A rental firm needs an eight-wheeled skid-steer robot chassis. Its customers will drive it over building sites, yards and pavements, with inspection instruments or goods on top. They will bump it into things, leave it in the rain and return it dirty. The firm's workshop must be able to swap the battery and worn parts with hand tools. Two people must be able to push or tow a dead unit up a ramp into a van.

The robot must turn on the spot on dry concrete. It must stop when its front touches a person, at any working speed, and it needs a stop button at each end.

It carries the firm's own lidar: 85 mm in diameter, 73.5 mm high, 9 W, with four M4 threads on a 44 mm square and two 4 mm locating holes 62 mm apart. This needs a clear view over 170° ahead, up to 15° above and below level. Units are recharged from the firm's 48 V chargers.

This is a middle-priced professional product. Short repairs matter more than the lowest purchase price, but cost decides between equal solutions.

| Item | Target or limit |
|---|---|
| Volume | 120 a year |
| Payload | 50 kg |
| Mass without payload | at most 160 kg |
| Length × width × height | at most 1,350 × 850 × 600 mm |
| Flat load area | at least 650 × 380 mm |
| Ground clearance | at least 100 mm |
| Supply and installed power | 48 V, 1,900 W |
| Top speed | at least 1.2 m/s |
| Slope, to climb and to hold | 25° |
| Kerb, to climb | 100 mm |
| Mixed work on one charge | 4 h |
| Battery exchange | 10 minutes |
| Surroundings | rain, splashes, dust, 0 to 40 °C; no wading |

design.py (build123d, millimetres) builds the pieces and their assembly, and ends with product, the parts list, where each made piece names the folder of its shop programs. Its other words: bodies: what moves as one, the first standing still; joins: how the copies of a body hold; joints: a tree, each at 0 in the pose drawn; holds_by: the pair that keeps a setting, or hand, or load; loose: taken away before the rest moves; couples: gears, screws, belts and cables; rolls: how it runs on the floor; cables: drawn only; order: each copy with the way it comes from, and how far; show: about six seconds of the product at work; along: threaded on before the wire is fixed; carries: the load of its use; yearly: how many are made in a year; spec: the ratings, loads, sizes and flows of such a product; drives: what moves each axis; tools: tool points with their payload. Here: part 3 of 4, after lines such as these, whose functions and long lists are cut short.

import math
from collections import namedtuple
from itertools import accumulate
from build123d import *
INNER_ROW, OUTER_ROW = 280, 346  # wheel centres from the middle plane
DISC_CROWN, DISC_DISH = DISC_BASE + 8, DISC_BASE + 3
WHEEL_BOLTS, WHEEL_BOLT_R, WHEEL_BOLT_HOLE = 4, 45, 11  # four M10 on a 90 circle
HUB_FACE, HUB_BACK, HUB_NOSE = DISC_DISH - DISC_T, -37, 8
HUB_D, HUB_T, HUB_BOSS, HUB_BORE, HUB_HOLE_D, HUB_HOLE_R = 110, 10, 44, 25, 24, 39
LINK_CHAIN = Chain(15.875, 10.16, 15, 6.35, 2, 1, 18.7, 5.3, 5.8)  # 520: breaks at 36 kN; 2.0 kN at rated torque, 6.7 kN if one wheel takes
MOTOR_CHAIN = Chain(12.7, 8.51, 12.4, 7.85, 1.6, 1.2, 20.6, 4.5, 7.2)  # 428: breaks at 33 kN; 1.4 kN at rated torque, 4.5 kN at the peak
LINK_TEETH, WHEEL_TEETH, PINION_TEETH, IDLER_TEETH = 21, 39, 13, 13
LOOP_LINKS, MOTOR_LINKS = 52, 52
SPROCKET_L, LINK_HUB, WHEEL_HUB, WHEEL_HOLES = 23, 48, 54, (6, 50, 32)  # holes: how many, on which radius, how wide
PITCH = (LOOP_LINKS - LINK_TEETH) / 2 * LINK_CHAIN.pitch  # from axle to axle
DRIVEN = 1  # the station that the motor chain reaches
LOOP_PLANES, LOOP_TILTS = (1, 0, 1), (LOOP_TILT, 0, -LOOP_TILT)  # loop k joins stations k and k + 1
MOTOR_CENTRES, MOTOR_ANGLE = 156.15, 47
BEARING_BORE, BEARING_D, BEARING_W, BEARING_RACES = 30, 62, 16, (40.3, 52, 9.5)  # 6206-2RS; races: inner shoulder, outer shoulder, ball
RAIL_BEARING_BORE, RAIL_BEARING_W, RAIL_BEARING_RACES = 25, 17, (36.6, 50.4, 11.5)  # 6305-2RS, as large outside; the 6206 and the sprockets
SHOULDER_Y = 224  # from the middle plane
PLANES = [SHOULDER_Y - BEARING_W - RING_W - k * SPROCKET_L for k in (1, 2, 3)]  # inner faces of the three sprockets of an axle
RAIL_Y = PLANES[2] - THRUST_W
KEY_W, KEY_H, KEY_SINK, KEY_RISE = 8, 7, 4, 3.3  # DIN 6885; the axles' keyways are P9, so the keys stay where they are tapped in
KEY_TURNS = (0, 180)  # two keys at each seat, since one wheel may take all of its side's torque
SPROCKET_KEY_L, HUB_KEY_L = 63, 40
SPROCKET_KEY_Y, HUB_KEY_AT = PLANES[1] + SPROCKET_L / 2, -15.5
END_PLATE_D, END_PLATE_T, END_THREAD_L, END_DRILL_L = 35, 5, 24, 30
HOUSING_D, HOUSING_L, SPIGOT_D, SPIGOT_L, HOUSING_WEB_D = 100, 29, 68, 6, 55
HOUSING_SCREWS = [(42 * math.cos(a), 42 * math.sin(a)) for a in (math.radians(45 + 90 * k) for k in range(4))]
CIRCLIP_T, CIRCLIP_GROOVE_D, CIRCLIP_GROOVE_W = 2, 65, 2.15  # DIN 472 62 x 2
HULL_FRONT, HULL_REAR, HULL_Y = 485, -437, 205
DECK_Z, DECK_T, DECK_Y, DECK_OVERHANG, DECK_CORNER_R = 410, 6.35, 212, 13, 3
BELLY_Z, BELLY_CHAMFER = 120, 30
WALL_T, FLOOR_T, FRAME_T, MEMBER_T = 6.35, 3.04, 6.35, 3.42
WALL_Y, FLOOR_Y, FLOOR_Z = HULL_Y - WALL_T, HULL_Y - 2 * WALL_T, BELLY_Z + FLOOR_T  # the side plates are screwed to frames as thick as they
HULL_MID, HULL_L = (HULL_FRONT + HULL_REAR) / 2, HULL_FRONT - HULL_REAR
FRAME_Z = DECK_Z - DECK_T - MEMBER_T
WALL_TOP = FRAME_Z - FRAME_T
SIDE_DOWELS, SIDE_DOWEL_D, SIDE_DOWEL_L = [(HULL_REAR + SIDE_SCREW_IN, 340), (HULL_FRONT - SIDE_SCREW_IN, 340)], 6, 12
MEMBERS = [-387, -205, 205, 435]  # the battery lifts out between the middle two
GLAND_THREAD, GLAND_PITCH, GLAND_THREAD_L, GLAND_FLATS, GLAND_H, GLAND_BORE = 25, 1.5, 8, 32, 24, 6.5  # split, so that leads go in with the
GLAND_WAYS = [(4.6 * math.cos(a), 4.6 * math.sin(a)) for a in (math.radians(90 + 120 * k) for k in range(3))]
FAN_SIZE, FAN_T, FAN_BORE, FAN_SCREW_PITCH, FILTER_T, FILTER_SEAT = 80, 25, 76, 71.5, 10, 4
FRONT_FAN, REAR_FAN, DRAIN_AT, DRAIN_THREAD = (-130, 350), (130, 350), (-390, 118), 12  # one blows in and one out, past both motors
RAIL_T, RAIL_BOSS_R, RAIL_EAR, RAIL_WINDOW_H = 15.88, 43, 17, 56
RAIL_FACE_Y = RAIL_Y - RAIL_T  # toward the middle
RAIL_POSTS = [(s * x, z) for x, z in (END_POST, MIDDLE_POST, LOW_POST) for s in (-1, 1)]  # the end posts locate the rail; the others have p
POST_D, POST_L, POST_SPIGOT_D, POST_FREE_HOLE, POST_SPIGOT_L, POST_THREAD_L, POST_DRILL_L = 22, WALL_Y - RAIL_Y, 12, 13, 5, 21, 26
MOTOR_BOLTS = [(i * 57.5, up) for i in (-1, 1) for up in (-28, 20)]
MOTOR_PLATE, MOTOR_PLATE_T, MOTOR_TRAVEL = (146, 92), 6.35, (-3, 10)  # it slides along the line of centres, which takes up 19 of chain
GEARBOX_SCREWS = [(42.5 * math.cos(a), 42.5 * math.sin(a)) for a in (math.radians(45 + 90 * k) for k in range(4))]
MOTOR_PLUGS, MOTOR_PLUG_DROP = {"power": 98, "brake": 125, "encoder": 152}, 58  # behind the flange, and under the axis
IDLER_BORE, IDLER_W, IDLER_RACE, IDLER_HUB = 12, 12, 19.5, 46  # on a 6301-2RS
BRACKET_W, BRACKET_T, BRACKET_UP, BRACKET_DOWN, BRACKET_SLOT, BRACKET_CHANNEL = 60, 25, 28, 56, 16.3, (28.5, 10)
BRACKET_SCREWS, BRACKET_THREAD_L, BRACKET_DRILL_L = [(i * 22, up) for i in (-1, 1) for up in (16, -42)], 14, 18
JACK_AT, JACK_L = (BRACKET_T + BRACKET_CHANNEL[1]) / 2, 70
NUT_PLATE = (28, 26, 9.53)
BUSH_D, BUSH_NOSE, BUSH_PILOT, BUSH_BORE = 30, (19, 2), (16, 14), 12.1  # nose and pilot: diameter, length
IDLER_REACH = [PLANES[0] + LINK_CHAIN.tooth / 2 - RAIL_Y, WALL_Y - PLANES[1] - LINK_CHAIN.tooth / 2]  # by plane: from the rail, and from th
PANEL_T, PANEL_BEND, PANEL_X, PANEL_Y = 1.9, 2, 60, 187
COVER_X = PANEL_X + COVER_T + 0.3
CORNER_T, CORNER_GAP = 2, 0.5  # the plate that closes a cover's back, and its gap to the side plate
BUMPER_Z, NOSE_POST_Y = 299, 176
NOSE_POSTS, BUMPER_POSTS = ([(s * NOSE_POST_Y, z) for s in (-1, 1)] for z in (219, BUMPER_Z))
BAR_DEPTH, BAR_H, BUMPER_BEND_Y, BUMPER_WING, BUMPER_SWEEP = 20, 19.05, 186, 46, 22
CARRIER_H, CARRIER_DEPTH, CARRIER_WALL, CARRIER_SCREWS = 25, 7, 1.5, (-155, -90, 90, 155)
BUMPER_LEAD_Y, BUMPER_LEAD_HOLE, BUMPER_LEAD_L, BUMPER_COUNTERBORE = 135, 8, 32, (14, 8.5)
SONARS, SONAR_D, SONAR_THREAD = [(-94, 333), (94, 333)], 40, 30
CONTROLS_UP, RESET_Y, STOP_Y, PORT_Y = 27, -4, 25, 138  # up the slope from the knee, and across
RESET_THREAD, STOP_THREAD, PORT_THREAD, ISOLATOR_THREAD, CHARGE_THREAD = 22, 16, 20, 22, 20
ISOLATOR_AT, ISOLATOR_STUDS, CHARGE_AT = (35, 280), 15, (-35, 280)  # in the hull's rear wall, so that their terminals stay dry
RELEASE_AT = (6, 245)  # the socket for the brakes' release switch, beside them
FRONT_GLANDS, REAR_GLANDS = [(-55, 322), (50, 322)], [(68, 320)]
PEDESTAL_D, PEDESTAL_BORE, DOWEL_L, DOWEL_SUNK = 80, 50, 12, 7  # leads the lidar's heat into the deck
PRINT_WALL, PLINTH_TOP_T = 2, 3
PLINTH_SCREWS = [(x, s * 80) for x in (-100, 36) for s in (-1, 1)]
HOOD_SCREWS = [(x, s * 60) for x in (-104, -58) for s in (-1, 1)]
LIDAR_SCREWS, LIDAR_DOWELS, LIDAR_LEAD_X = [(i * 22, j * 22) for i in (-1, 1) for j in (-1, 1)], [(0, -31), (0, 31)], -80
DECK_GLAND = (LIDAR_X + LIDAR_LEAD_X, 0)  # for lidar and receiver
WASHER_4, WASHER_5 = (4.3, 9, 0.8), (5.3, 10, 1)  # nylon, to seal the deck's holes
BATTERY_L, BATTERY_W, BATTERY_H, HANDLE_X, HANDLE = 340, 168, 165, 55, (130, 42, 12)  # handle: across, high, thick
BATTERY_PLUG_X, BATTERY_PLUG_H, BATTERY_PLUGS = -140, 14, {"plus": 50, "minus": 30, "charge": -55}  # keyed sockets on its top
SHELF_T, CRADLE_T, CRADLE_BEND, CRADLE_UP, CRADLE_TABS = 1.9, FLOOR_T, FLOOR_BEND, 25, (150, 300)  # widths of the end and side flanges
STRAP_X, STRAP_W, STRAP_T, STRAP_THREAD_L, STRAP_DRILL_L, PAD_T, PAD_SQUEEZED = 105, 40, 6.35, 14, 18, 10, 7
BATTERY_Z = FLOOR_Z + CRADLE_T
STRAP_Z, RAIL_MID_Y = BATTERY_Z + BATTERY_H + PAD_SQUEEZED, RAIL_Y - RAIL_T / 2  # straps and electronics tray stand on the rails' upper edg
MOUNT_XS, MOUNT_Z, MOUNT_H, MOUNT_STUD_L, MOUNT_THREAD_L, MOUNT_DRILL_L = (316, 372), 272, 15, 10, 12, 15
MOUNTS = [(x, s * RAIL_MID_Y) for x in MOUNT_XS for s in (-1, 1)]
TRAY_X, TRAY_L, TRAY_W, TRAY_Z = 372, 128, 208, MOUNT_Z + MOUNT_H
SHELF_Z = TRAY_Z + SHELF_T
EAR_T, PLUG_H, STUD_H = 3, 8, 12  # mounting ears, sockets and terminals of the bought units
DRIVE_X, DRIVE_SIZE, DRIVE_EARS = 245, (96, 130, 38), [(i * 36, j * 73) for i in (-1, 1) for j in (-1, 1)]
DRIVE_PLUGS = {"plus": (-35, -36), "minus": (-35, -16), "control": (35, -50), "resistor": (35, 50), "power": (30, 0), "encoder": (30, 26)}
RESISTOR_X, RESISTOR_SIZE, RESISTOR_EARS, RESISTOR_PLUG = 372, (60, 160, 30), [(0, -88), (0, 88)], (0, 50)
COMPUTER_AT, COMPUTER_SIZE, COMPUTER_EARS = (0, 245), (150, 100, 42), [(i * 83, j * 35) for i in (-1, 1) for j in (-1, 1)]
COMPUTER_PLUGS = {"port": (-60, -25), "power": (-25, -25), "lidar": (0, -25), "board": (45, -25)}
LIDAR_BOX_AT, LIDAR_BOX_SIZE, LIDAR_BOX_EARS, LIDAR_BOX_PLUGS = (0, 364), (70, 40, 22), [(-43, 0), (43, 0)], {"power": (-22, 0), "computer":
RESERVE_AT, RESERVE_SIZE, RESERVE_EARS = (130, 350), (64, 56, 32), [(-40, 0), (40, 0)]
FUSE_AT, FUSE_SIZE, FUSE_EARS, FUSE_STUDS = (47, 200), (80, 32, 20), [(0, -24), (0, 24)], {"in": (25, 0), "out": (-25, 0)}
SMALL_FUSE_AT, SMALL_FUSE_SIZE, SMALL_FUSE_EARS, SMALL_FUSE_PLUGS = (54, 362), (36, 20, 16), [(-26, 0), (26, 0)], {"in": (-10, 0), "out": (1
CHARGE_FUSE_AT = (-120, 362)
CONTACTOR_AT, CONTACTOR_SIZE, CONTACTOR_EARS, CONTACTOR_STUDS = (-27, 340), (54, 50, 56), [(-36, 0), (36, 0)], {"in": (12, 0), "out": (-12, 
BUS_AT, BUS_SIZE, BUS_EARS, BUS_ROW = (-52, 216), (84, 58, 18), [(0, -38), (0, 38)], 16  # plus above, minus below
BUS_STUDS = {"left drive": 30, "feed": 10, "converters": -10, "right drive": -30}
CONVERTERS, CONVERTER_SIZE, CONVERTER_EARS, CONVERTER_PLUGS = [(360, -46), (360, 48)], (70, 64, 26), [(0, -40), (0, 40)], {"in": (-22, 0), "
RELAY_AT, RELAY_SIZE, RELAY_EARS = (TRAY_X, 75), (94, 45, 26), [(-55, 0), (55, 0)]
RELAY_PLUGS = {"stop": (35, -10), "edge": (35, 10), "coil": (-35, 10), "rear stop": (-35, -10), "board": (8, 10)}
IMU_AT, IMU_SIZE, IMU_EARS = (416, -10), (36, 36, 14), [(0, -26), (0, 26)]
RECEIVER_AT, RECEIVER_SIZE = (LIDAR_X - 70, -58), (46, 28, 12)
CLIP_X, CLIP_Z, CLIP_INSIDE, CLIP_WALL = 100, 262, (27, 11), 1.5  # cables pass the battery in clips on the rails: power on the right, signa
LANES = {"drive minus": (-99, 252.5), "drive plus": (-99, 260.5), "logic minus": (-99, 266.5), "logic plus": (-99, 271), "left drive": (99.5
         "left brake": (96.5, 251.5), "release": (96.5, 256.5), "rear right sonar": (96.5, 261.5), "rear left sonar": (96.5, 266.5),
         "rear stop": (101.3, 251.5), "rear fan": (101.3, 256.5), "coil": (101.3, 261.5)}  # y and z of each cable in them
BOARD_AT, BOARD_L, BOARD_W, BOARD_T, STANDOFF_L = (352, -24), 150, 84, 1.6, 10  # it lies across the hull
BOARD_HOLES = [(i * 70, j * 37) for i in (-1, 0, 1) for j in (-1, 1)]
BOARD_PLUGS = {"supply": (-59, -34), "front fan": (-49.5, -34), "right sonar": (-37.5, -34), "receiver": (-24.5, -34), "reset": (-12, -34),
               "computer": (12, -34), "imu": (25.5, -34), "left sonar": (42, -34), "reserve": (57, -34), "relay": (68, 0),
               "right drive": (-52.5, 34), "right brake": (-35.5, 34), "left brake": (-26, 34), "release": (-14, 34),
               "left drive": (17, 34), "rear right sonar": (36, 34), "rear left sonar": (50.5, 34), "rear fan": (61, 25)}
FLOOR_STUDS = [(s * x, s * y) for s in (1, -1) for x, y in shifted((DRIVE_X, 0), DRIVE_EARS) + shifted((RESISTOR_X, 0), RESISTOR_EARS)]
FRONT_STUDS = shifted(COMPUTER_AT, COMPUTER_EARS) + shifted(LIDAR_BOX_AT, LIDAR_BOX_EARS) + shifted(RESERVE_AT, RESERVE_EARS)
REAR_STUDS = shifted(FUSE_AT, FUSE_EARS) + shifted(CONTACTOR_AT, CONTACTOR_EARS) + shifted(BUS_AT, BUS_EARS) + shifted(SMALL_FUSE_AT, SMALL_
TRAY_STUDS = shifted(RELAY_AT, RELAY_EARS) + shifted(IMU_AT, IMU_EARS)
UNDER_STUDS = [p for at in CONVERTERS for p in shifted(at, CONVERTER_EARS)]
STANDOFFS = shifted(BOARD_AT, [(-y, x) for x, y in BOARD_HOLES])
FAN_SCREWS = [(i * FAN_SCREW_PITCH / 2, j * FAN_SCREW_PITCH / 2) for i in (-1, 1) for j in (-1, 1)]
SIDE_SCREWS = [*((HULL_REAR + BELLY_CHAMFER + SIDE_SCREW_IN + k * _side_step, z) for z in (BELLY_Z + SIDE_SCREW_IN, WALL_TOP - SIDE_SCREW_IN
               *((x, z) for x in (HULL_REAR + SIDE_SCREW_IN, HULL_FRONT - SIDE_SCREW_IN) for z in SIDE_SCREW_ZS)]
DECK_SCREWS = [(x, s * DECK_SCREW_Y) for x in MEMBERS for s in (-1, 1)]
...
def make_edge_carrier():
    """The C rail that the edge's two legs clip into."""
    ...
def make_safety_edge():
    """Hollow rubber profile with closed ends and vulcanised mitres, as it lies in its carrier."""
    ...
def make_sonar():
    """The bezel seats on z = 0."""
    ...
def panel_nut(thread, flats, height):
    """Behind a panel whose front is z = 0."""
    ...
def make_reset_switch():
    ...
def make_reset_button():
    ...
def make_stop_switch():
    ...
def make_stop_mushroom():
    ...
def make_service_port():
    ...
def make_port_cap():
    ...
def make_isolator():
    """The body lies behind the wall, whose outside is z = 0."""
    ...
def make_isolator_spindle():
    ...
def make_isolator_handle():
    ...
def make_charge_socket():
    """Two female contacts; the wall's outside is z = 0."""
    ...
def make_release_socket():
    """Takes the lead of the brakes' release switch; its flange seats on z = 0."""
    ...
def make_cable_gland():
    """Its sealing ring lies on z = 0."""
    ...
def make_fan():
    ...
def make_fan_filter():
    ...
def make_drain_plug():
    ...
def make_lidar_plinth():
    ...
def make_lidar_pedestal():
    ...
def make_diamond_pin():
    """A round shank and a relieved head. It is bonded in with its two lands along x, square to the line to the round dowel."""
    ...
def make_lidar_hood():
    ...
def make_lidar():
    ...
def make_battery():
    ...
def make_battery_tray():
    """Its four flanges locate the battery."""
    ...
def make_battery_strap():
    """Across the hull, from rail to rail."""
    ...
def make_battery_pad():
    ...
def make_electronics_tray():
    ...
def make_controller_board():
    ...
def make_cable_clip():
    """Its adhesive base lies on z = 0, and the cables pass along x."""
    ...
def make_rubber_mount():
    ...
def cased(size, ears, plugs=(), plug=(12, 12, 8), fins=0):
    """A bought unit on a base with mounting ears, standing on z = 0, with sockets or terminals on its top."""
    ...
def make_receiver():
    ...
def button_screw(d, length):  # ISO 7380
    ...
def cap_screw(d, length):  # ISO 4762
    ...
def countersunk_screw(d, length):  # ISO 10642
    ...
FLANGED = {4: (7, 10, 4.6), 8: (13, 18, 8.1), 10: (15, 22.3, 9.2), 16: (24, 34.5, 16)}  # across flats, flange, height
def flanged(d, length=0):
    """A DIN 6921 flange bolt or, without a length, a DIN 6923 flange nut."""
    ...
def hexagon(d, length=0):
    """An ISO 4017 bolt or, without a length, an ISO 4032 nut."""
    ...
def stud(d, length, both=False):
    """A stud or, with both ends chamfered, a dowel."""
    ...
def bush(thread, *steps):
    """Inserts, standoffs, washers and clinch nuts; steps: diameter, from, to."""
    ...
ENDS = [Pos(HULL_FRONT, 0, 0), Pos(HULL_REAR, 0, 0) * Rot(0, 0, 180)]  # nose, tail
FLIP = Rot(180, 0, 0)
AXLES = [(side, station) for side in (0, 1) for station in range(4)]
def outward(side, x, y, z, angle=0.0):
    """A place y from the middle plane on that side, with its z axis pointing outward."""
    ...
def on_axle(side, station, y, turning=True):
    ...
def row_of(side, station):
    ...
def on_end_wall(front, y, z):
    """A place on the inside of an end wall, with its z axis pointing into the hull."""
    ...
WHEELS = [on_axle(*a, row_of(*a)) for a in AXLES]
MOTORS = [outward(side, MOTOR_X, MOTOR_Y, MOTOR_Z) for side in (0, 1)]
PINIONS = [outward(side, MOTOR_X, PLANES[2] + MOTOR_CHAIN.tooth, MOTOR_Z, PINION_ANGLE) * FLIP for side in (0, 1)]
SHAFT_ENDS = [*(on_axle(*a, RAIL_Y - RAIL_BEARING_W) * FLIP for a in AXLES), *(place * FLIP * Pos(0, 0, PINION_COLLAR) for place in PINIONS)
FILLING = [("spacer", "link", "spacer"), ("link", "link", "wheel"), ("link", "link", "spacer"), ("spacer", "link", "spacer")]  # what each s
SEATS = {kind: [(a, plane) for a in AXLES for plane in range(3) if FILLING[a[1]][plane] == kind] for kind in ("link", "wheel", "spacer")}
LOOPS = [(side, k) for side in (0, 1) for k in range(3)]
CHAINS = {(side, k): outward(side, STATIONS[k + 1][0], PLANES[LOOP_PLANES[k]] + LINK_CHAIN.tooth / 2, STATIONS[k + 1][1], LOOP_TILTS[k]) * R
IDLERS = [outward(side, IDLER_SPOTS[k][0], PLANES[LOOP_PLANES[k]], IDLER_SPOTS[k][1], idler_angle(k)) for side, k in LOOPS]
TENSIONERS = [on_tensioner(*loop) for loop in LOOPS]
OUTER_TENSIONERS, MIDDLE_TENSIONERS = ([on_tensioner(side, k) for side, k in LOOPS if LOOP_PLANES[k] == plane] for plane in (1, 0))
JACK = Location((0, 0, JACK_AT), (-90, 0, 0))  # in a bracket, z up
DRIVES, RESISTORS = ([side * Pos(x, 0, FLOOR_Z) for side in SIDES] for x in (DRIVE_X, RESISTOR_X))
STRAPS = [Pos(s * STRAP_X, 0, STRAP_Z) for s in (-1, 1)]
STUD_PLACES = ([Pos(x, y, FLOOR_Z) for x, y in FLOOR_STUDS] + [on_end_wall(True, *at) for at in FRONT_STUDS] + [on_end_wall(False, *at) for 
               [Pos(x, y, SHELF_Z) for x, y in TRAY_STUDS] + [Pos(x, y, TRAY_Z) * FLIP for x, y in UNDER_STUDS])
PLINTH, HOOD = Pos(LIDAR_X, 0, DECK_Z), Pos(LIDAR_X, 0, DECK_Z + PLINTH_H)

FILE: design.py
COMPUTER, LIDAR_BOX, RESERVE = (on_end_wall(True, *at) for at in (COMPUTER_AT, LIDAR_BOX_AT, RESERVE_AT))
FUSE, SMALL_FUSE, CHARGE_FUSE, CONTACTOR, BUS = (on_end_wall(False, *at) for at in (FUSE_AT, SMALL_FUSE_AT, CHARGE_FUSE_AT, CONTACTOR_AT, BUS_AT))
CONVERTER_24, CONVERTER_12 = (Pos(*at, TRAY_Z) * FLIP for at in CONVERTERS)
RELAY, IMU = (Pos(*at, SHELF_Z) for at in (RELAY_AT, IMU_AT))
BATTERY, RECEIVER = Pos(0, 0, BATTERY_Z), Pos(*RECEIVER_AT, DECK_Z)
RESET, PORT = (ENDS[0] * on_slope(y) for y in (RESET_Y, PORT_Y))
STOPS, SONAR_PLACES = [end * on_slope(STOP_Y) for end in ENDS], [end * on_face(*at) for end in ENDS for at in SONARS]
ISOLATOR, CHARGE, RELEASE = (ENDS[1] * on_face(-y, z, 0) for y, z in (ISOLATOR_AT, CHARGE_AT, RELEASE_AT))
FANS = [on_end_wall(True, *FRONT_FAN), on_end_wall(False, *REAR_FAN)]
GLANDS = [*(on_end_wall(True, *at) for at in FRONT_GLANDS), *(on_end_wall(False, *at) for at in REAR_GLANDS), Pos(*DECK_GLAND, DECK_Z)]
DRAIN = Pos(*DRAIN_AT, BELLY_Z) * FLIP
BUMPER = ENDS[0] * Pos(COVER_X, 0, BUMPER_Z)
BOARD = Pos(*BOARD_AT, TRAY_Z + STANDOFF_L) * Rot(0, 0, 90)
OUTSIDE_NUT, WALL_NUT = Pos(0, 0, -PANEL_T) * FLIP, Pos(0, 0, PANEL_T - FLOOR_T)  # bring a panel nut to the panel's front, or behind the hull's thicker wall


# ================================================================ harness
def point_on(place, *point):
    return (place * Pos(*point)).position


def socket(place, size, spot=(0, 0), height=PLUG_H):
    """The mouth of a socket or the tip of a terminal on top of a bought unit."""
    return point_on(place, *spot, size[2] + height)


def cable(d, colour, start, *way):
    """Straight runs with round bends. Each corner gives only the coordinates that change; a point ends it."""
    corners = [Vector(start)]
    for corner in way:
        corners.append(Vector(*(corner.get(k, v) for k, v in zip("xyz", corners[-1]))) if isinstance(corner, dict) else Vector(corner))
    runs = [(b - a).normalized() for a, b in zip(corners, corners[1:])]
    points = [(corners[0], runs[0])]
    for corner, before, after in zip(corners[1:], runs, runs[1:]):
        reach = 3.2 * d * math.tan(math.radians(before.get_angle(after) / 2))
        if reach > 0.01:
            points += [(corner - before * reach, before), (corner + after * reach, after)]
    points.append((corners[-1], runs[-1]))
    return {"d": d, "finish": colour + " rubber", "through": [["hull", [round(v, 2) for v in p], [round(v, 3) for v in way]] for p, way in points]}


def down_to(end, z):
    """The last corner and the end of a cable that comes down on a socket, or up to it."""
    return dict(x=end.X, y=end.Y, z=z), end


def along_to(end, x):
    """The same for a socket that faces along the hull."""
    return dict(x=x, y=end.Y, z=end.Z), end


def lane(name, start, end):
    """Along a rail, through its clips."""
    return dict(x=start, y=LANES[name][0], z=LANES[name][1]), dict(x=end)


def gland_way(gland, way):
    return point_on(GLANDS[gland], *GLAND_WAYS[way], 0)


def bight(x, z, gland, way, inside):
    """Down in the nose or tail, which leaves slack to take its panel off, and up again through a gland."""
    mouth = gland_way(gland, way)
    return dict(z=z), dict(x=x, y=mouth.Y), dict(z=mouth.Z), dict(x=inside)


def behind(control, depth):
    """From the back of a control on the slope."""
    return point_on(control, 0, 0, -depth), point_on(control, 0, 0, -40)


def from_sonar(k):
    return point_on(SONAR_PLACES[k], 0, 0, -33), point_on(SONAR_PLACES[k], 0, 0, -46)


def from_fan(k):
    return point_on(FANS[k], -FAN_SIZE / 2, 18, 20), point_on(FANS[k], -FAN_SIZE / 2 - 10.5, 18, 20)


def on_battery(name, aside=0):
    return point_on(BATTERY, BATTERY_PLUG_X, BATTERY_PLUGS[name] + aside, BATTERY_H + BATTERY_PLUG_H)


def on_motor(side, name):
    return point_on(MOTORS[side], 0, -MOTOR_PLUG_DROP, -MOTOR_PLUGS[name])


def on_lidar_box(name):
    return socket(LIDAR_BOX, LIDAR_BOX_SIZE, LIDAR_BOX_PLUGS[name])


def on_bus(name, pole):
    return socket(BUS, BUS_SIZE, (BUS_STUDS[name], pole * BUS_ROW), STUD_H)


def on_board(name):
    return point_on(BOARD, *BOARD_PLUGS[name], BOARD_T)


def on_drive(side, name):
    return socket(DRIVES[side], DRIVE_SIZE, DRIVE_PLUGS[name])


def on_relay(name):
    return socket(RELAY, RELAY_SIZE, RELAY_PLUGS[name])


def on_computer(name):
    return socket(COMPUTER, COMPUTER_SIZE, COMPUTER_PLUGS[name])


def on_contactor(name):
    return socket(CONTACTOR, CONTACTOR_SIZE, CONTACTOR_STUDS[name], STUD_H)


def on_converter(place, name, aside=0):
    return socket(place, CONVERTER_SIZE, (CONVERTER_PLUGS[name][0], aside))


def drive_cables(side):
    """From a drive to its motor, its encoder and its braking resistor."""
    return [*(cable(d, colour, on_drive(side, name), dict(z=198), *down_to(on_motor(side, name), 236)) for name, d, colour in (("power", 8, "orange"), ("encoder", 6, "green"))),
            cable(6, "grey", on_drive(side, "resistor"), dict(z=192), *down_to(socket(RESISTORS[side], RESISTOR_SIZE, RESISTOR_PLUG), 192))]


if __name__ == "__main__":
    tyre, tube, tape, rim, disc, hub = make_tyre(), make_inner_tube(), make_rim_tape(), make_rim(), make_wheel_disc(), make_hub()
    short_axle, long_axle, housing, seal, circlip = make_short_axle(), make_long_axle(), make_bearing_housing(), make_shaft_seal(), make_circlip()
    inner_ring, outer_ring = bearing_inner_ring(BEARING_BORE, BEARING_W, BEARING_RACES), bearing_outer_ring(BEARING_W, BEARING_RACES)
    rail_inner_ring, rail_outer_ring = bearing_inner_ring(RAIL_BEARING_BORE, RAIL_BEARING_W, RAIL_BEARING_RACES), bearing_outer_ring(RAIL_BEARING_W, RAIL_BEARING_RACES)
    axle_ring, thrust_ring, spacer, end_plate = make_axle_ring(), make_thrust_ring(), make_axle_spacer(), make_end_plate()
    long_key, hub_key = key(KEY_W, KEY_H, SPROCKET_KEY_L, square=True), key(KEY_W, KEY_H, HUB_KEY_L)
    link_sprocket, wheel_sprocket, pinion = keyed_sprocket(LINK_TEETH, LINK_CHAIN, LINK_HUB), keyed_sprocket(WHEEL_TEETH, MOTOR_CHAIN, WHEEL_HUB, WHEEL_HOLES), make_pinion()
    link_chain, middle_chain = (chain(LINK_CHAIN, LINK_TEETH, LINK_TEETH, PITCH, LOOP_LINKS, loop_gap(k)) for k in (0, 1))
    motor_chain = chain(MOTOR_CHAIN, WHEEL_TEETH, PINION_TEETH, MOTOR_CENTRES, MOTOR_LINKS, WHEEL_GAP)
    motor_case, motor_output, motor_plate = make_gearmotor_case(), make_gearmotor_output(), make_motor_plate()
    side_frame, side_plate, rail, rail_post = make_side_frame(), make_side_plate(), make_inner_rail(), make_rail_post()
    bracket, nut_plate, short_bush, long_bush, idler_wheel, idler_race = make_tensioner_bracket(), make_nut_plate(), make_short_bush(), make_long_bush(), make_idler_wheel(), make_idler_race()

    member, left_cover, right_cover, nose_post, bumper_post, tow_eye = make_cross_member(), make_left_cover(), make_right_cover(), make_nose_post(), make_bumper_post(), make_tow_eye()
    sonar, sonar_nut, stop_switch, mushroom, stop_nut = make_sonar(), panel_nut(SONAR_THREAD, 36, 4), make_stop_switch(), make_stop_mushroom(), panel_nut(STOP_THREAD, 19, 3)
    push_switch, push_button, push_nut = make_reset_switch(), make_reset_button(), panel_nut(RESET_THREAD, 25, 3)
    corner_plate, strap, pad, mount, fan, fan_filter = make_corner_plate(), make_battery_strap(), make_battery_pad(), make_rubber_mount(), make_fan(), make_fan_filter()
    cable_clip, gland, gland_nut = make_cable_clip(), make_cable_gland(), panel_nut(GLAND_THREAD, GLAND_FLATS, 3.5)
    small_fuse = cased(SMALL_FUSE_SIZE, SMALL_FUSE_EARS, SMALL_FUSE_PLUGS.values(), (8, 8, PLUG_H))
    drive = cased(DRIVE_SIZE, DRIVE_EARS, DRIVE_PLUGS.values(), (16, 14, PLUG_H))
    resistor = cased(RESISTOR_SIZE, RESISTOR_EARS, [RESISTOR_PLUG], (14, 14, PLUG_H), fins=6)
    converter = cased(CONVERTER_SIZE, CONVERTER_EARS, CONVERTER_PLUGS.values(), (12, 20, PLUG_H), fins=8)
    axle_nut, wheel_bolt, bolt_8x16, bolt_8x20, bolt_8x30, unit_nut = flanged(16), flanged(10, 16), flanged(8, 16), flanged(8, 20), flanged(8, 30), flanged(4)
    jack_screw, jack_nut, short_bolt, long_bolt = hexagon(8, JACK_L), hexagon(8), hexagon(12, 45), hexagon(12, 65)
    housing_screw, end_screw, screw_6x16, screw_6x25, cover_screw, post_screw = (button_screw(*size) for size in ((8, 20), (10, 25), (6, 16), (6, 25), (5, 16), (5, 12)))
    tray_screw, carrier_screw, board_screw = (button_screw(*size) for size in ((4, 6), (4, 8), (3, 6)))
    cap_6x16, bumper_screw, fan_screw, plinth_screw, hood_screw, lidar_screw = (cap_screw(*size) for size in ((6, 16), (8, 25), (4, 40), (5, 16), (4, 10), (4, 80)))
    deck_screw, member_screw = countersunk_screw(6, 16), countersunk_screw(4, 10)
    washer_4, washer_5 = (bush(bore, (outside, 0, t)) for bore, outside, t in (WASHER_4, WASHER_5))
    unit_stud, dowel, diamond_pin, side_dowel = stud(4, 12), stud(4, DOWEL_L, both=True), make_diamond_pin(), stud(SIDE_DOWEL_D, SIDE_DOWEL_L, both=True)
    clinch_nut, standoff, plinth_insert, hood_insert = bush(6, (8.7, -0.9, 0), (11, 0, 4)), bush(3, (4.2, 0, STANDOFF_L)), bush(5, (6, -10, 0)), bush(4, (5, -8, 0))
    assembly = Compound(children=[
        Location() * make_floor(),  # Floor-1
        *[Location((0, y, 0), (90, 0, 0)) * side_frame for y in (-FLOOR_Y, WALL_Y)],  # Side frame
        Pos(0, 0, WALL_TOP) * make_top_frame(),  # Top frame-1
        *[Location((0, y, 0), (90, 0, 0)) * side_plate for y in (-WALL_Y, HULL_Y)],  # Side plate
        *[outward(side, x * (1 - 2 * side), FLOOR_Y, z) * side_dowel for side in (0, 1) for x, z in SIDE_DOWELS],  # Side dowel
        *[outward(side, x * (1 - 2 * side), HULL_Y, z) * screw_6x16 for side in (0, 1) for x, z in SIDE_SCREWS],  # Side screw
        Pos(HULL_MID, 0, FRAME_Z) * make_deck_gasket(),  # Deck gasket-1
        *[Pos(x, 0, DECK_Z - DECK_T) * Rot(0, 0, 180 * (x > 0)) * member for x in MEMBERS],  # Cross member
        *[Pos(x, y, DECK_Z - DECK_T) * member_screw for x, y in MEMBER_SCREWS],  # Member screw
        *[Pos(x, y, FRAME_Z) * FLIP * clinch_nut for x, y in DECK_SCREWS],  # Clinch nut
        Pos(0, 0, DECK_Z) * make_deck(),  # Deck-1
        *[Pos(x, y, DECK_Z) * deck_screw for x, y in DECK_SCREWS],  # Deck screw
        *[place * tyre for place in WHEELS],  # Tyre
        *[place * tube for place in WHEELS],  # Inner tube
        *[place * tape for place in WHEELS],  # Rim tape
        *[place * rim for place in WHEELS],  # Rim
        *[place * disc for place in WHEELS],  # Wheel disc
        *[place * hub for place in WHEELS],  # Hub
        *[place * Rot(0, 0, k * 360 / WHEEL_BOLTS) * Pos(WHEEL_BOLT_R, 0, DISC_DISH) * wheel_bolt for place in WHEELS for k in range(WHEEL_BOLTS)],  # Wheel bolt
        *[place * Pos(0, 0, HUB_NOSE) * axle_nut for place in WHEELS],  # Axle nut
        *[place * Rot(0, 0, turn) * Pos(HUB_BORE / 2 - KEY_SINK, 0, HUB_KEY_AT) * hub_key for place in WHEELS for turn in KEY_TURNS],  # Hub key
        *[on_axle(*a, SHOULDER_Y) * short_axle for a in AXLES if row_of(*a) == INNER_ROW],  # Short axle
        *[on_axle(*a, SHOULDER_Y) * long_axle for a in AXLES if row_of(*a) == OUTER_ROW],  # Long axle
        *[on_axle(*a, HULL_Y, False) * housing for a in AXLES],  # Bearing housing
        *[on_axle(*a, WALL_Y, False) * Pos(x, y) * FLIP * housing_screw for a in AXLES for x, y in HOUSING_SCREWS],  # Housing screw
        *[on_axle(*a, HULL_Y + HOUSING_L, False) * FLIP * seal for a in AXLES],  # Shaft seal
        *[on_axle(*a, SHOULDER_Y - BEARING_W - CIRCLIP_T, False) * circlip for a in AXLES],  # Circlip
        *[on_axle(*a, SHOULDER_Y - BEARING_W, False) * outer_ring for a in AXLES],  # Bearing outer ring
        *[on_axle(*a, SHOULDER_Y - BEARING_W, False) * inner_ring for a in AXLES],  # Bearing inner ring
        *[on_axle(*a, RAIL_Y - RAIL_BEARING_W, False) * rail_outer_ring for a in AXLES],  # Rail bearing outer ring
        *[on_axle(*a, RAIL_Y - RAIL_BEARING_W, False) * rail_inner_ring for a in AXLES],  # Rail bearing inner ring
        *[on_axle(*a, PLANES[0] + SPROCKET_L) * axle_ring for a in AXLES],  # Axle ring
        *[on_axle(*a, RAIL_Y) * thrust_ring for a in AXLES],  # Thrust ring
        *[on_axle(*a, SPROCKET_KEY_Y) * Rot(0, 0, turn) * Pos(BEARING_BORE / 2 - KEY_SINK, 0, 0) * long_key for a in AXLES for turn in KEY_TURNS],  # Sprocket key
        *[on_axle(*a, PLANES[plane]) * link_sprocket for a, plane in SEATS["link"]],  # Link sprocket
        *[on_axle(*a, PLANES[plane]) * wheel_sprocket for a, plane in SEATS["wheel"]],  # Drive sprocket
        *[on_axle(*a, PLANES[plane]) * spacer for a, plane in SEATS["spacer"]],  # Axle spacer
        *[place * end_plate for place in SHAFT_ENDS],  # End plate
        *[place * Pos(0, 0, END_PLATE_T) * end_screw for place in SHAFT_ENDS],  # End screw
        *[CHAINS[side, k] * link_chain for side, k in LOOPS if k != 1],  # Link chain
        *[CHAINS[side, 1] * middle_chain for side in (0, 1)],  # Middle chain
        *[on_axle(side, DRIVEN, PLANES[2] + MOTOR_CHAIN.tooth / 2, False) * Rot(0, 0, MOTOR_ANGLE) * motor_chain for side in (0, 1)],  # Motor chain
        *[outward(side, 0, RAIL_FACE_Y, 0) * rail for side in (0, 1)],  # Inner rail
        *[outward(side, x, RAIL_Y + POST_L / 2, z) * rail_post for side in (0, 1) for x, z in RAIL_POSTS],  # Rail post
        *[outward(side, x, HULL_Y, z) * bolt_8x20 for side in (0, 1) for x, z in RAIL_POSTS],  # Post bolt
        *[outward(side, x, RAIL_FACE_Y, z) * FLIP * bolt_8x30 for side in (0, 1) for x, z in RAIL_POSTS],  # Rail bolt
        *[place * bracket for place in TENSIONERS],  # Tensioner bracket
        *[place * Pos(0, 0, BRACKET_CHANNEL[1] - NUT_PLATE[2]) * nut_plate for place in TENSIONERS],  # Nut plate
        *[place * Pos(0, 0, BRACKET_T) * short_bush for place in OUTER_TENSIONERS],  # Short bush
        *[place * Pos(0, 0, BRACKET_T) * long_bush for place in MIDDLE_TENSIONERS],  # Long bush
        *[place * idler_wheel for place in IDLERS],  # Idler sprocket
        *[place * Pos(0, 0, (LINK_CHAIN.tooth - IDLER_W) / 2) * idler_race for place in IDLERS],  # Idler race
        *[place * Pos(0, 0, IDLER_REACH[1] + IDLER_W / 2) * short_bolt for place in OUTER_TENSIONERS],  # Short idler bolt
        *[place * Pos(0, 0, IDLER_REACH[0] + IDLER_W / 2) * long_bolt for place in MIDDLE_TENSIONERS],  # Long idler bolt
        *[place * JACK * Pos(0, 0, BUSH_PILOT[0] / 2 + JACK_L) * jack_screw for place in TENSIONERS],  # Jack screw
        *[place * JACK * Pos(0, 0, BRACKET_UP) * jack_nut for place in TENSIONERS],  # Jack nut
        *[place * Pos(x, y, -WALL_T) * FLIP * screw_6x16 for place in OUTER_TENSIONERS for x, y in BRACKET_SCREWS],  # Bracket screw
        *[place * Pos(x, y, -RAIL_T) * FLIP * screw_6x25 for place in MIDDLE_TENSIONERS for x, y in BRACKET_SCREWS],  # Rail screw
        *[place * motor_case for place in MOTORS],  # Gearmotor case
        *[place * Rot(0, 0, PINION_ANGLE) * motor_output for place in MOTORS],  # Gearmotor output
        *[place * pinion for place in PINIONS],  # Pinion
        *[place * motor_plate for place in MOTORS],  # Motor plate
        *[place * Pos(x, y, MOTOR_PLATE_T) * cap_6x16 for place in MOTORS for x, y in GEARBOX_SCREWS],  # Gearbox screw
        *[place * Pos(x, y) * FLIP * bolt_8x20 for place in MOTORS for x, y in MOTOR_BOLTS],  # Motor bolt
        *[end * on_face(y, z, 0) * nose_post for end in ENDS for y, z in NOSE_POSTS],  # Nose post
        *[end * on_face(y, z, -FLOOR_T) * FLIP * post_screw for end in ENDS for y, z in NOSE_POSTS],  # Post screw
        *[end * on_face(y, z, 0) * bumper_post for end in ENDS for y, z in BUMPER_POSTS],  # Bumper post
        *[end * on_face(y, z, -FLOOR_T) * FLIP * bolt_8x16 for end in ENDS for y, z in BUMPER_POSTS],  # Wall bolt
        ENDS[0] * make_front_panel(),  # Front panel-1
        ENDS[1] * make_rear_panel(),  # Rear panel-1
        *[end * left_cover for end in ENDS],  # Left cover
        *[end * right_cover for end in ENDS],  # Right cover
        *[end * Pos(-CORNER_T / 2, 0, 0) * Rot(0, 0, s * 90) * Rot(90, 0, 0) * corner_plate for end in ENDS for s in (1, -1)],  # Corner plate
        *[end * on_face(y, z, COVER_X) * cover_screw for end in ENDS for y, z in NOSE_POSTS],  # Cover screw
        *[ENDS[1] * on_face(y, z, COVER_X) * tow_eye for y, z in BUMPER_POSTS],  # Tow eye
        BUMPER * make_bumper_bar(),  # Bumper bar-1
        *[BUMPER * on_face(y, 0, BAR_DEPTH - BUMPER_COUNTERBORE[1]) * bumper_screw for y, _ in BUMPER_POSTS],  # Bumper screw
        BUMPER * make_edge_carrier(),  # Edge carrier-1
        *[BUMPER * on_face(y, 0, BAR_DEPTH + CARRIER_WALL) * carrier_screw for y in CARRIER_SCREWS],  # Carrier screw
        BUMPER * make_safety_edge(),  # Safety edge-1
        *[place * sonar for place in SONAR_PLACES],  # Sonar
        *[place * sonar_nut for place in SONAR_PLACES],  # Sonar nut
        RESET * push_switch,  # Reset switch-1
        RESET * push_button,  # Reset button-1
        RESET * Rot(0, 0, 90) * push_nut,  # Reset nut-1
        *[place * stop_switch for place in STOPS],  # Stop switch
        *[place * mushroom for place in STOPS],  # Stop mushroom
        *[place * Rot(0, 0, 90) * stop_nut for place in STOPS],  # Stop nut
        PORT * make_service_port(),  # Service port-1
        PORT * make_port_cap(),  # Port cap-1
        PORT * panel_nut(PORT_THREAD, 24, 3),  # Port nut-1
        ISOLATOR * make_isolator(),  # Isolator-1
        ISOLATOR * make_isolator_spindle(),  # Isolator spindle-1
        ISOLATOR * make_isolator_handle(),  # Isolator handle-1
        ISOLATOR * OUTSIDE_NUT * panel_nut(ISOLATOR_THREAD, 27, 4),  # Isolator nut-1
        CHARGE * make_charge_socket(),  # Charge socket-1
        CHARGE * OUTSIDE_NUT * panel_nut(CHARGE_THREAD, 24, 3),  # Charge nut-1
        RELEASE * make_release_socket(),  # Release socket-1
        RELEASE * WALL_NUT * push_nut,  # Release nut-1
        *[place * gland for place in GLANDS],  # Cable gland
        *[place * WALL_NUT * gland_nut for place in GLANDS[:-1]],  # Gland nut
        *[place * fan for place in FANS],  # Fan
        *[place * Pos(0, 0, -FLOOR_T) * FLIP * fan_filter for place in FANS],  # Fan filter
        *[place * Pos(x, y, -FLOOR_T - FILTER_SEAT) * FLIP * fan_screw for place in FANS for x, y in FAN_SCREWS],  # Fan screw
        *[place * Pos(x, y, FAN_T) * unit_nut for place in FANS for x, y in FAN_SCREWS],  # Fan nut
        DRAIN * make_drain_plug(),  # Drain plug-1
        DRAIN * WALL_NUT * panel_nut(DRAIN_THREAD, 15, 3),  # Drain nut-1
        PLINTH * make_lidar_pedestal(),  # Lidar pedestal-1
        HOOD * Pos(*LIDAR_DOWELS[0], -DOWEL_SUNK) * dowel,  # Lidar dowel-1
        HOOD * Pos(*LIDAR_DOWELS[1], -DOWEL_SUNK) * diamond_pin,  # Diamond pin-1
        HOOD * make_lidar(),  # Lidar-1
        *[PLINTH * Pos(x, y, -DECK_T) * FLIP * washer_4 for x, y in LIDAR_SCREWS],  # Lidar washer
        *[PLINTH * Pos(x, y, -DECK_T - WASHER_4[2]) * FLIP * lidar_screw for x, y in LIDAR_SCREWS],  # Lidar screw
        PLINTH * make_lidar_plinth(),  # Lidar plinth-1
        *[PLINTH * Pos(x, y) * FLIP * plinth_insert for x, y in PLINTH_SCREWS],  # Plinth insert
        *[PLINTH * Pos(x, y, -DECK_T) * FLIP * washer_5 for x, y in PLINTH_SCREWS],  # Plinth washer
        *[PLINTH * Pos(x, y, -DECK_T - WASHER_5[2]) * FLIP * plinth_screw for x, y in PLINTH_SCREWS],  # Plinth screw
        HOOD * make_lidar_hood(),  # Lidar hood-1
        *[HOOD * Pos(x, y) * FLIP * hood_insert for x, y in HOOD_SCREWS],  # Hood insert
        *[HOOD * Pos(x, y, -PLINTH_TOP_T) * FLIP * hood_screw for x, y in HOOD_SCREWS],  # Hood screw
        RECEIVER * make_receiver(),  # Receiver-1
        Pos(0, 0, FLOOR_Z) * make_battery_tray(),  # Battery tray-1
        BATTERY * make_battery(),  # Battery-1
        *[place * strap for place in STRAPS],  # Battery strap
        *[place * Pos(0, 0, -PAD_T) * pad for place in STRAPS],  # Battery pad
        *[place * Pos(0, s * RAIL_MID_Y, STRAP_T) * cap_6x16 for place in STRAPS for s in (-1, 1)],  # Strap screw
        *[outward(side, s * CLIP_X, RAIL_FACE_Y, CLIP_Z) * FLIP * cable_clip for side in (0, 1) for s in (-1, 1)],  # Cable clip
        *[Pos(x, y, MOUNT_Z) * mount for x, y in MOUNTS],  # Rubber mount
        Pos(0, 0, TRAY_Z) * make_electronics_tray(),  # Electronics tray-1
        *[Pos(x, y, SHELF_Z) * tray_screw for x, y in MOUNTS],  # Tray screw
        *[place * Pos(0, 0, -t) * unit_stud for places, t in zip(STUD_PLACES, (FLOOR_T, SHELF_T)) for place in places],  # Unit stud
        *[place * Pos(0, 0, EAR_T) * unit_nut for places in STUD_PLACES for place in places],  # Unit nut
        *[place * drive for place in DRIVES],  # Servo drive
        *[place * resistor for place in RESISTORS],  # Braking resistor
        COMPUTER * cased(COMPUTER_SIZE, COMPUTER_EARS, COMPUTER_PLUGS.values(), (16, 14, PLUG_H), fins=14),  # Computer-1
        LIDAR_BOX * cased(LIDAR_BOX_SIZE, LIDAR_BOX_EARS, LIDAR_BOX_PLUGS.values(), (16, 14, PLUG_H)),  # Lidar box-1
        RESERVE * cased(RESERVE_SIZE, RESERVE_EARS, [(0, 0)], (12, 8, PLUG_H)),  # Reserve battery-1
        FUSE * cased(FUSE_SIZE, FUSE_EARS, FUSE_STUDS.values(), (8, STUD_H)),  # Main fuse-1
        SMALL_FUSE * small_fuse,  # Logic fuse-1
        CHARGE_FUSE * small_fuse,  # Charge fuse-1
        CONTACTOR * cased(CONTACTOR_SIZE, CONTACTOR_EARS, CONTACTOR_STUDS.values(), (8, STUD_H)),  # Contactor-1
        BUS * cased(BUS_SIZE, BUS_EARS, [(x, s * BUS_ROW) for x in BUS_STUDS.values() for s in (-1, 1)], (6, STUD_H)),  # Bus block-1
        CONVERTER_24 * converter,  # Logic converter-1
        CONVERTER_12 * converter,  # Computer converter-1
        RELAY * cased(RELAY_SIZE, RELAY_EARS, RELAY_PLUGS.values(), (16, 14, PLUG_H)),  # Safety relay-1
        IMU * cased(IMU_SIZE, IMU_EARS, [(0, 0)], (12, 8, PLUG_H)),  # Inertial unit-1
        *[Pos(x, y, TRAY_Z) * standoff for x, y in STANDOFFS],  # Standoff
        BOARD * make_controller_board(),  # Controller board-1
        *[BOARD * Pos(x, y, BOARD_T) * board_screw for x, y in BOARD_HOLES],  # Board screw
    ])


# ================================================================ product
def copies(name, *numbers):
    return [f"{name}-{n}" for n in numbers]


def every(name, count):
    return copies(name, *range(1, count + 1))


def block(name, k, size):
    """The k-th set (from 0) of size copies."""
    return copies(name, *range(k * size + 1, (k + 1) * size + 1))


def made(folder, material, finish, threads=(), **more):
    return {"folder": folder, "material": material, "finish": finish, **({"threads": list(threads)} if threads else {}), **more}


def bought(name, finish, material, grams, threads=(), **more):
    return {"bought": name, "finish": finish, "material": material, "grams": grams, **({"threads": list(threads)} if threads else {}), **more}


def thread(male, d, pitch, start, end, spot=(0, 0)):
    return {"male": male, "d": d, "pitch": pitch, "from": [*spot, start], "to": [*spot, end]}


def flange_bolt(d, length, pitch, grams):
    return bought(f"hex flange bolt M{d} x {length}, class 8.8, zinc plated, DIN 6921", "zinc steel", "steel, class 8.8", grams, [thread(True, d, pitch, -pitch, -length)])


def flange_nut(d, pitch, grams, finish="zinc steel"):
    return bought(f"flange nut M{d} x {pitch}, serrated, class 8, zinc plated, DIN 6923", finish, "steel, class 8", grams, [thread(False, d, pitch, 0, FLANGED[d][2])])


def thin_nut(d, pitch, height, grams):
    return bought(f"thin panel nut M{d}x{pitch}, brass", "nickel", "brass", grams, [thread(False, d, pitch, -PANEL_T, -PANEL_T - height)])


def axle_copy(k):
    row = row_of(*AXLES[k])
    return f"{'Short' if row == INNER_ROW else 'Long'} axle-{[row_of(*a) for a in AXLES[:k + 1]].count(row)}"


def seated(axle_at, plane):
    """The sprocket or spacer that an axle carries in that plane."""
    kind = FILLING[axle_at[1]][plane]
    return f"{dict(link='Link sprocket', wheel='Drive sprocket', spacer='Axle spacer')[kind]}-{SEATS[kind].index((axle_at, plane)) + 1}"


def wheel_name(side, station):
    """Wheels count from the nose."""
    return f"left wheel {4 - station}" if side else f"right wheel {station + 1}"


def wheel_body(k):
    names = ("Tyre", "Inner tube", "Rim tape", "Rim", "Wheel disc", "Hub", "Axle nut", "End plate", "End screw", "Bearing inner ring", "Rail bearing inner ring", "Axle ring", "Thrust ring")
    return [*(f"{name}-{k + 1}" for name in names), axle_copy(k), *block("Hub key", k, 2), *block("Sprocket key", k, 2), *block("Wheel bolt", k, WHEEL_BOLTS), *(seated(AXLES[k], plane) for plane in range(3))]


def chain_copy(side, k):
    return f"Middle chain-{side + 1}" if k == 1 else f"Link chain-{2 * side + k // 2 + 1}"


def idler_name(side, k):
    return f"{('right', 'left')[side]} idler {k + 1}"


def way_of(place, *direction):
    return [round(v, 4) for v in point_on(place, *direction) - place.position]


def put(names, way=None, travel=30):
    step = {"put": [names] if isinstance(names, str) else list(names)}
    return {**step, "from": list(way), "travel": travel} if way else step


def lowered(names, *first):
    """Comes down through the open deck, then makes these moves in reverse."""
    return {**put(names), "path": [*map(list, first), [0, 0, 320]]}


def closed(names):
    """A chain is opened at its joining link; a tyre or tube is levered over the rim."""
    return {**put(names), "in_place": "opened"}


def group(name, *steps):
    return {"group": name, "steps": list(steps)}


ABOVE, BELOW, AHEAD, ASTERN = (0, 0, 1), (0, 0, -1), (1, 0, 0), (-1, 0, 0)
OUT, IN = [(0, -1, 0), (0, 1, 0)], [(0, 1, 0), (0, -1, 0)]  # by side
MOTOR_NAMES = ["right motor", "left motor"]
WHEELS_OF = [range(4), range(4, 8)]
COVERS = list(zip([f"{hand} cover-{n}" for n in (1, 2) for hand in ("Left", "Right")], every("Corner plate", 4)))
_counts = list(accumulate(map(len, (FLOOR_STUDS, FRONT_STUDS, REAR_STUDS, TRAY_STUDS, UNDER_STUDS)), initial=1))
FLOOR_UNITS, FRONT_UNITS, REAR_UNITS, TRAY_UNITS, UNDER_UNITS = map(range, _counts, _counts[1:])  # the numbers of their studs and nuts
STUD_SHEETS = {"Floor-1": range(1, _counts[3]), "Electronics tray-1": range(_counts[3], _counts[5])}


def tensioner_steps(side, k):
    """A bracket with its idler, on the side plate or on the rail."""
    n, outer = 3 * side + k + 1, LOOP_PLANES[k]
    size, m, front, back = ("Short", 2 * side + k // 2, IN[side], OUT[side]) if outer else ("Long", side, OUT[side], IN[side])
    return [group(f"tensioner {n}", put(f"Tensioner bracket-{n}"), put(f"Nut plate-{n}", back), put(f"{size} bush-{m + 1}", front), put([f"Idler sprocket-{n}", f"Idler race-{n}"], front), put(f"{size} idler bolt-{m + 1}", front, 70)),
            put(f"@tensioner {n}", front, 120 if outer else 40), put(block("Bracket screw" if outer else "Rail screw", m, len(BRACKET_SCREWS)), back)]

def side_steps(side):
    """A side's axles, sprockets, chains, tensioners and rail are built on its plate, on the bench, and go into the hull as one."""
    out, inward, wheels, name = OUT[side], IN[side], WHEELS_OF[side], ("right side", "left side")[side]
    numbers, posts = [k + 1 for k in wheels], len(RAIL_POSTS)
    steps = [put(f"Side plate-{side + 1}")]
    for k, n in zip(wheels, numbers):
        steps += [group(f"axle {n}", put(f"Bearing housing-{n}"), put([f"Bearing outer ring-{n}", f"Bearing inner ring-{n}"], inward), put(f"Circlip-{n}", inward), put(f"Shaft seal-{n}", out), put(axle_copy(k), out, 140)),
                  put(f"@axle {n}", out, 110), put(block("Housing screw", k, 4), inward, 100)]
    steps += [*tensioner_steps(side, 0), *tensioner_steps(side, 2), put(block("Rail post", side, posts), inward), put(block("Post bolt", side, posts), out), put(copies("Axle ring", *numbers), inward, 110)]
    steps += [put(key_copy, way_of(WHEELS[k], way, 0, 0), 12) for k in wheels for key_copy, way in zip(block("Sprocket key", k, 2), (1, -1))]
    steps += [put([seated(AXLES[k], plane) for k in wheels], inward, 100) for plane in range(3)]
    steps += [put(copies("Thrust ring", *numbers), inward), group(f"rail {side + 1}", put(f"Inner rail-{side + 1}"), *tensioner_steps(side, 1)), put(f"@rail {side + 1}", inward, 100)]
    steps += [put([f"Rail bearing outer ring-{n}", f"Rail bearing inner ring-{n}"], inward) for n in numbers]
    steps += [put(block("Rail bolt", side, posts), inward, 35), put(copies("End plate", *numbers), inward), put(copies("End screw", *numbers), inward), closed([chain_copy(side, k) for k in range(3)])]
    return [group(name, *steps), {**put("@" + name), "path": [[0, 8 * out[1], 0], [16, 0, 9], [0, 130 * out[1], 0]]}, put(block("Side screw", side, len(SIDE_SCREWS)), out)]


def motor_steps(side):
    n, out, end = side + 1, OUT[side], len(AXLES) + side + 1
    return [group(MOTOR_NAMES[side], put([f"Gearmotor case-{n}", f"Gearmotor output-{n}"]), put(f"Motor plate-{n}", out, 50), put(block("Gearbox screw", side, 4), out),
                  put(f"Pinion-{n}", out, 40), put(f"End plate-{end}", out), put(f"End screw-{end}", out)),
            put("@" + MOTOR_NAMES[side], ABOVE, 140), put(block("Motor bolt", side, 4), IN[side]), closed(f"Motor chain-{n}")]


def wheel_steps(k):
    n, out = k + 1, OUT[AXLES[k][0]]
    return [*(put(name, way_of(WHEELS[k], way, 0, 0), 12) for name, way in zip(block("Hub key", k, 2), (1, -1))), put(f"Hub-{n}", out, 70), put(f"Axle nut-{n}", out),
            group(f"wheel {n}", put([f"Rim-{n}", f"Wheel disc-{n}"]), closed(f"Rim tape-{n}"), closed(f"Inner tube-{n}"), closed(f"Tyre-{n}")),
            put(f"@wheel {n}", out, 160), put(block("Wheel bolt", k, WHEEL_BOLTS), out)]


def end_steps(k, *controls):
    """The nose or the tail is fitted out on the bench, and screwed to its posts from outside."""
    out, inward, name, n = (AHEAD, ASTERN, "nose", 1) if k == 0 else (ASTERN, AHEAD, "tail", 2)
    return [group(name, put(("Front panel-1", "Rear panel-1")[k]), *controls, put([f"Stop switch-{n}", f"Stop mushroom-{n}"], NORMALS[k], 40), put(f"Stop nut-{n}", BEHIND[k], 40),
                  put(block("Sonar", k, 2), out, 40), put(block("Sonar nut", k, 2), inward, 60)),
            put("@" + name, out, 70), *[step for cover, plate in COVERS[2 * k:2 * n] for step in (group(cover.lower(), put(cover), put(plate, inward)), put("@" + cover.lower(), out, 70))],
            put(block("Cover screw", k, 2), out)]


def wall_steps(k):
    """Posts, which are screwed on while the hull's sides are open."""
    out, inward = (AHEAD, ASTERN) if k == 0 else (ASTERN, AHEAD)
    return [put(block("Nose post", k, 2) + block("Bumper post", k, 2), out), lowered(block("Post screw", k, 2) + block("Wall bolt", k, 2), (90 * inward[0], 0, 0))]


def fan_steps(k):
    out, inward = (AHEAD, ASTERN) if k == 0 else (ASTERN, AHEAD)
    return [lowered(f"Fan-{k + 1}", (30 * inward[0], 0, 0)), put(f"Fan filter-{k + 1}", out), put(block("Fan screw", k, 4), out, 45), lowered(block("Fan nut", k, 4), (70 * inward[0], 0, 0))]


NORMALS, BEHIND = ([way_of(place, 0, 0, way) for place in STOPS] for way in (1, -1))
ORDER = [
    put("Floor-1"), put(copies("Unit stud", *FLOOR_UNITS), BELOW), put(copies("Unit stud", *FRONT_UNITS), AHEAD), put(copies("Unit stud", *REAR_UNITS), ASTERN),
    put("Battery tray-1", ABOVE, 300), put("Side frame-1", OUT[0]), put("Side frame-2", OUT[1]), put("Top frame-1", ABOVE), put(block("Side dowel", 0, 2), OUT[0]), put(block("Side dowel", 1, 2), OUT[1]),
    *wall_steps(0), *wall_steps(1), put("Drain plug-1", BELOW), put("Drain nut-1", ABOVE, 300),
    *side_steps(0), *side_steps(1), put(every("Jack nut", len(LOOPS)), ABOVE, 100), put(every("Jack screw", len(LOOPS)), ABOVE, 100),
    put([*every("Servo drive", 2), *every("Braking resistor", 2)], ABOVE, 300), put(copies("Unit nut", *FLOOR_UNITS), ABOVE, 300),
    lowered(copies("Cable gland", 1, 2), (-40, 0, 0)), put(copies("Gland nut", 1, 2), AHEAD), lowered("Cable gland-3", (40, 0, 0)), put("Gland nut-3", ASTERN), *fan_steps(0), *fan_steps(1),
    put("Release socket-1", ASTERN, 40), lowered("Release nut-1", (110, 0, 0)),
    lowered(["Isolator-1", "Isolator spindle-1"], (60, 0, 0)), put("Isolator nut-1", ASTERN), put("Isolator handle-1", ASTERN), lowered("Charge socket-1", (60, 0, 0)), put("Charge nut-1", ASTERN),
    lowered(["Computer-1", "Lidar box-1", "Reserve battery-1"], (-75, 0, 0)), lowered(copies("Unit nut", *FRONT_UNITS), (-75, 0, 0)),
    lowered(["Main fuse-1", "Logic fuse-1", "Charge fuse-1", "Contactor-1", "Bus block-1"], (60, 0, 0)), lowered(copies("Unit nut", *REAR_UNITS), (90, 0, 0)),
    *[lowered(block("Cable clip", side, 2), (0, IN[side][1], 0)) for side in (0, 1)], *motor_steps(0), *motor_steps(1), put("Battery-1", ABOVE, 300),
    *[step for n in (1, 2) for step in (group(f"strap {n}", put(f"Battery strap-{n}"), put(f"Battery pad-{n}", BELOW)), put(f"@strap {n}", ABOVE, 120))],
    put(every("Strap screw", 4), ABOVE), put(every("Rubber mount", 4), ABOVE),
    group("tray", put("Electronics tray-1"), put(copies("Unit stud", *TRAY_UNITS) + every("Standoff", 6), BELOW), put(copies("Unit stud", *UNDER_UNITS), ABOVE),
          put(["Logic converter-1", "Computer converter-1"], BELOW), put(copies("Unit nut", *UNDER_UNITS), BELOW), put(["Safety relay-1", "Inertial unit-1"], ABOVE), put(copies("Unit nut", *TRAY_UNITS), ABOVE),
          put("Controller board-1", ABOVE), put(every("Board screw", 6), ABOVE)),
    put("@tray", ABOVE, 160), put(every("Tray screw", 4), ABOVE),
    *end_steps(0, put(["Reset switch-1", "Reset button-1"], NORMALS[0], 40), put("Reset nut-1", BEHIND[0], 40), put("Service port-1", NORMALS[0]), put("Port nut-1", BEHIND[0]), put("Port cap-1", NORMALS[0])),
    put("Bumper bar-1", AHEAD), put(every("Bumper screw", 2), AHEAD), put("Edge carrier-1", AHEAD), put(every("Carrier screw", len(CARRIER_SCREWS)), AHEAD), put("Safety edge-1", AHEAD, 50),
    *end_steps(1), put(every("Tow eye", 2), ASTERN),
    *[step for row in (INNER_ROW, OUTER_ROW) for k, a in enumerate(AXLES) if row_of(*a) == row for step in wheel_steps(k)],
    *[step for k in range(4) for step in (group(f"member {k + 1}", put(f"Cross member-{k + 1}"), put(block("Clinch nut", k, 2), BELOW)), put(f"@member {k + 1}", ABOVE))],
    put(every("Member screw", 8), ABOVE), put("Deck gasket-1", ABOVE),
    group("hood", put("Lidar hood-1"), put(every("Hood insert", 4), BELOW)),
    group("plinth", put("Lidar plinth-1"), put(every("Plinth insert", 4), BELOW), put("@hood", ABOVE), put(every("Hood screw", 4), BELOW, 60)),
    group("lidar", put("Lidar pedestal-1"), put(["Lidar dowel-1", "Diamond pin-1"], ABOVE), put("Lidar-1", ABOVE)),
    group("deck", put("Deck-1"), put("Cable gland-4", ABOVE), put("Receiver-1", ABOVE), put("@lidar", ABOVE), put(every("Lidar washer", 4), BELOW), put(every("Lidar screw", 4), BELOW, 90),
          put("@plinth", ABOVE, 150), put(every("Plinth washer", 4), BELOW), put(every("Plinth screw", 4), BELOW)),
    put("@deck", ABOVE, 60), put(every("Deck screw", 8), ABOVE),
]

AL_SHEET, AL_BAR, S355 = "aluminium 5052-H32", "aluminium 6061-T6", "structural steel S355"
CHARCOAL, DARK, LIGHT, SILVER, BLACK = "#3f4246 paint", "#4a4f51 paint", "#d6d6d4 paint", "#cbcbc9 paint", "#1b1a1a rubber"
GEARMOTOR = "servo gearmotor 48 V 900 W, 80 mm frame, planetary gearbox 22.5:1 with taper roller output for 5.5 kN radial and spline DIN 5480 W22, spring brake 24 V 4 N m, encoder"
BEARING, RAIL_BEARING = "ball bearing 6206-2RS, 30 x 62 x 16", "ball bearing 6305-2RS, 25 x 62 x 17"
TYRE, WHEEL = "pneumatic tyre 16 x 2.25 (57-305) with inner tube, bent Schrader valve", "pressed steel wheel 12 x 1.5, drop centre, four bolts on 90"
IDLER = f"idler sprocket for 520 chain, {IDLER_TEETH} teeth, hardened, on a sealed ball bearing, bore 12"
RESET_UNIT, STOP_UNIT = "metal push button 22 mm, 24 V 2 A, 1 NO, IP67, potted cable", "emergency stop button 16 mm, 24 V 3 A, 2 NC, latching, IP65, potted cable"
ISOLATOR_UNIT = "battery isolator switch 60 V 150 A, IP67 at the panel"
CHAIN_520 = f"520 roller chain with sealed joints, 36 kN, {LOOP_LINKS} links, one a joining link with spring clip"

product = {
    "name": "Eight-wheeled skid-steer robot chassis",
    "yearly": 120,
    "pieces": {
        "Floor": made("floor", AL_SHEET, DARK),
        "Side frame": made("side_frame", AL_SHEET, DARK),
        "Top frame": made("top_frame", AL_SHEET, DARK),
        "Side plate": made("side_plate", AL_BAR, DARK),
        "Deck gasket": made("deck_gasket", "foam", "black foam"),  # closed-cell EPDM
        "Cross member": made("cross_member", AL_SHEET, "aluminium"),
        "Deck": made("deck", AL_SHEET, LIGHT),
        "Hub": made("hub", "steel C45", "zinc steel"),
        "Short axle": made("short_axle", "alloy steel 42CrMo4", "nickel"),
        "Long axle": made("long_axle", "alloy steel 42CrMo4", "nickel"),
        "Bearing housing": made("bearing_housing", AL_BAR, "black anodised aluminium"),
        "Axle ring": made("axle_ring", "steel C45", "blackened steel"),
        "Thrust ring": made("thrust_ring", "steel C45", "blackened steel"),
        "Axle spacer": made("axle_spacer", "steel C45", "blackened steel"),
        "End plate": made("end_plate", "steel C45", "blackened steel"),
        "Inner rail": made("inner_rail", AL_BAR, "aluminium"),
        "Rail post": made("rail_post", AL_BAR, "aluminium"),
        "Nose post": made("nose_post", AL_BAR, "aluminium"),
        "Bumper post": made("bumper_post", AL_BAR, "aluminium"),
        "Motor plate": made("motor_plate", AL_BAR, "aluminium"),
        "Tensioner bracket": made("tensioner_bracket", AL_BAR, "aluminium"),
        "Nut plate": made("nut_plate", S355, "zinc steel"),
        "Short bush": made("short_bush", "steel C45", "blackened steel"),
        "Long bush": made("long_bush", "steel C45", "blackened steel"),
        "Front panel": made("front_panel", AL_SHEET, DARK),
        "Rear panel": made("rear_panel", AL_SHEET, DARK),
        # Each cover's mould makes 240 a year, and pays against printing from about 150.
        "Left cover": made("left_cover", "ASA", "#b4b5b9 plastic"),
        "Right cover": made("right_cover", "ASA", "#b4b5b9 plastic"),
        "Corner plate": made("corner_plate", "ASA", "#b4b5b9 plastic"),
        "Bumper bar": made("bumper_bar", AL_BAR, "black paint"),
        "Lidar pedestal": made("lidar_pedestal", AL_BAR, "aluminium"),
        "Lidar plinth": made("lidar_plinth", "PA12", CHARCOAL),
        "Lidar hood": made("lidar_hood", "PA12", CHARCOAL),
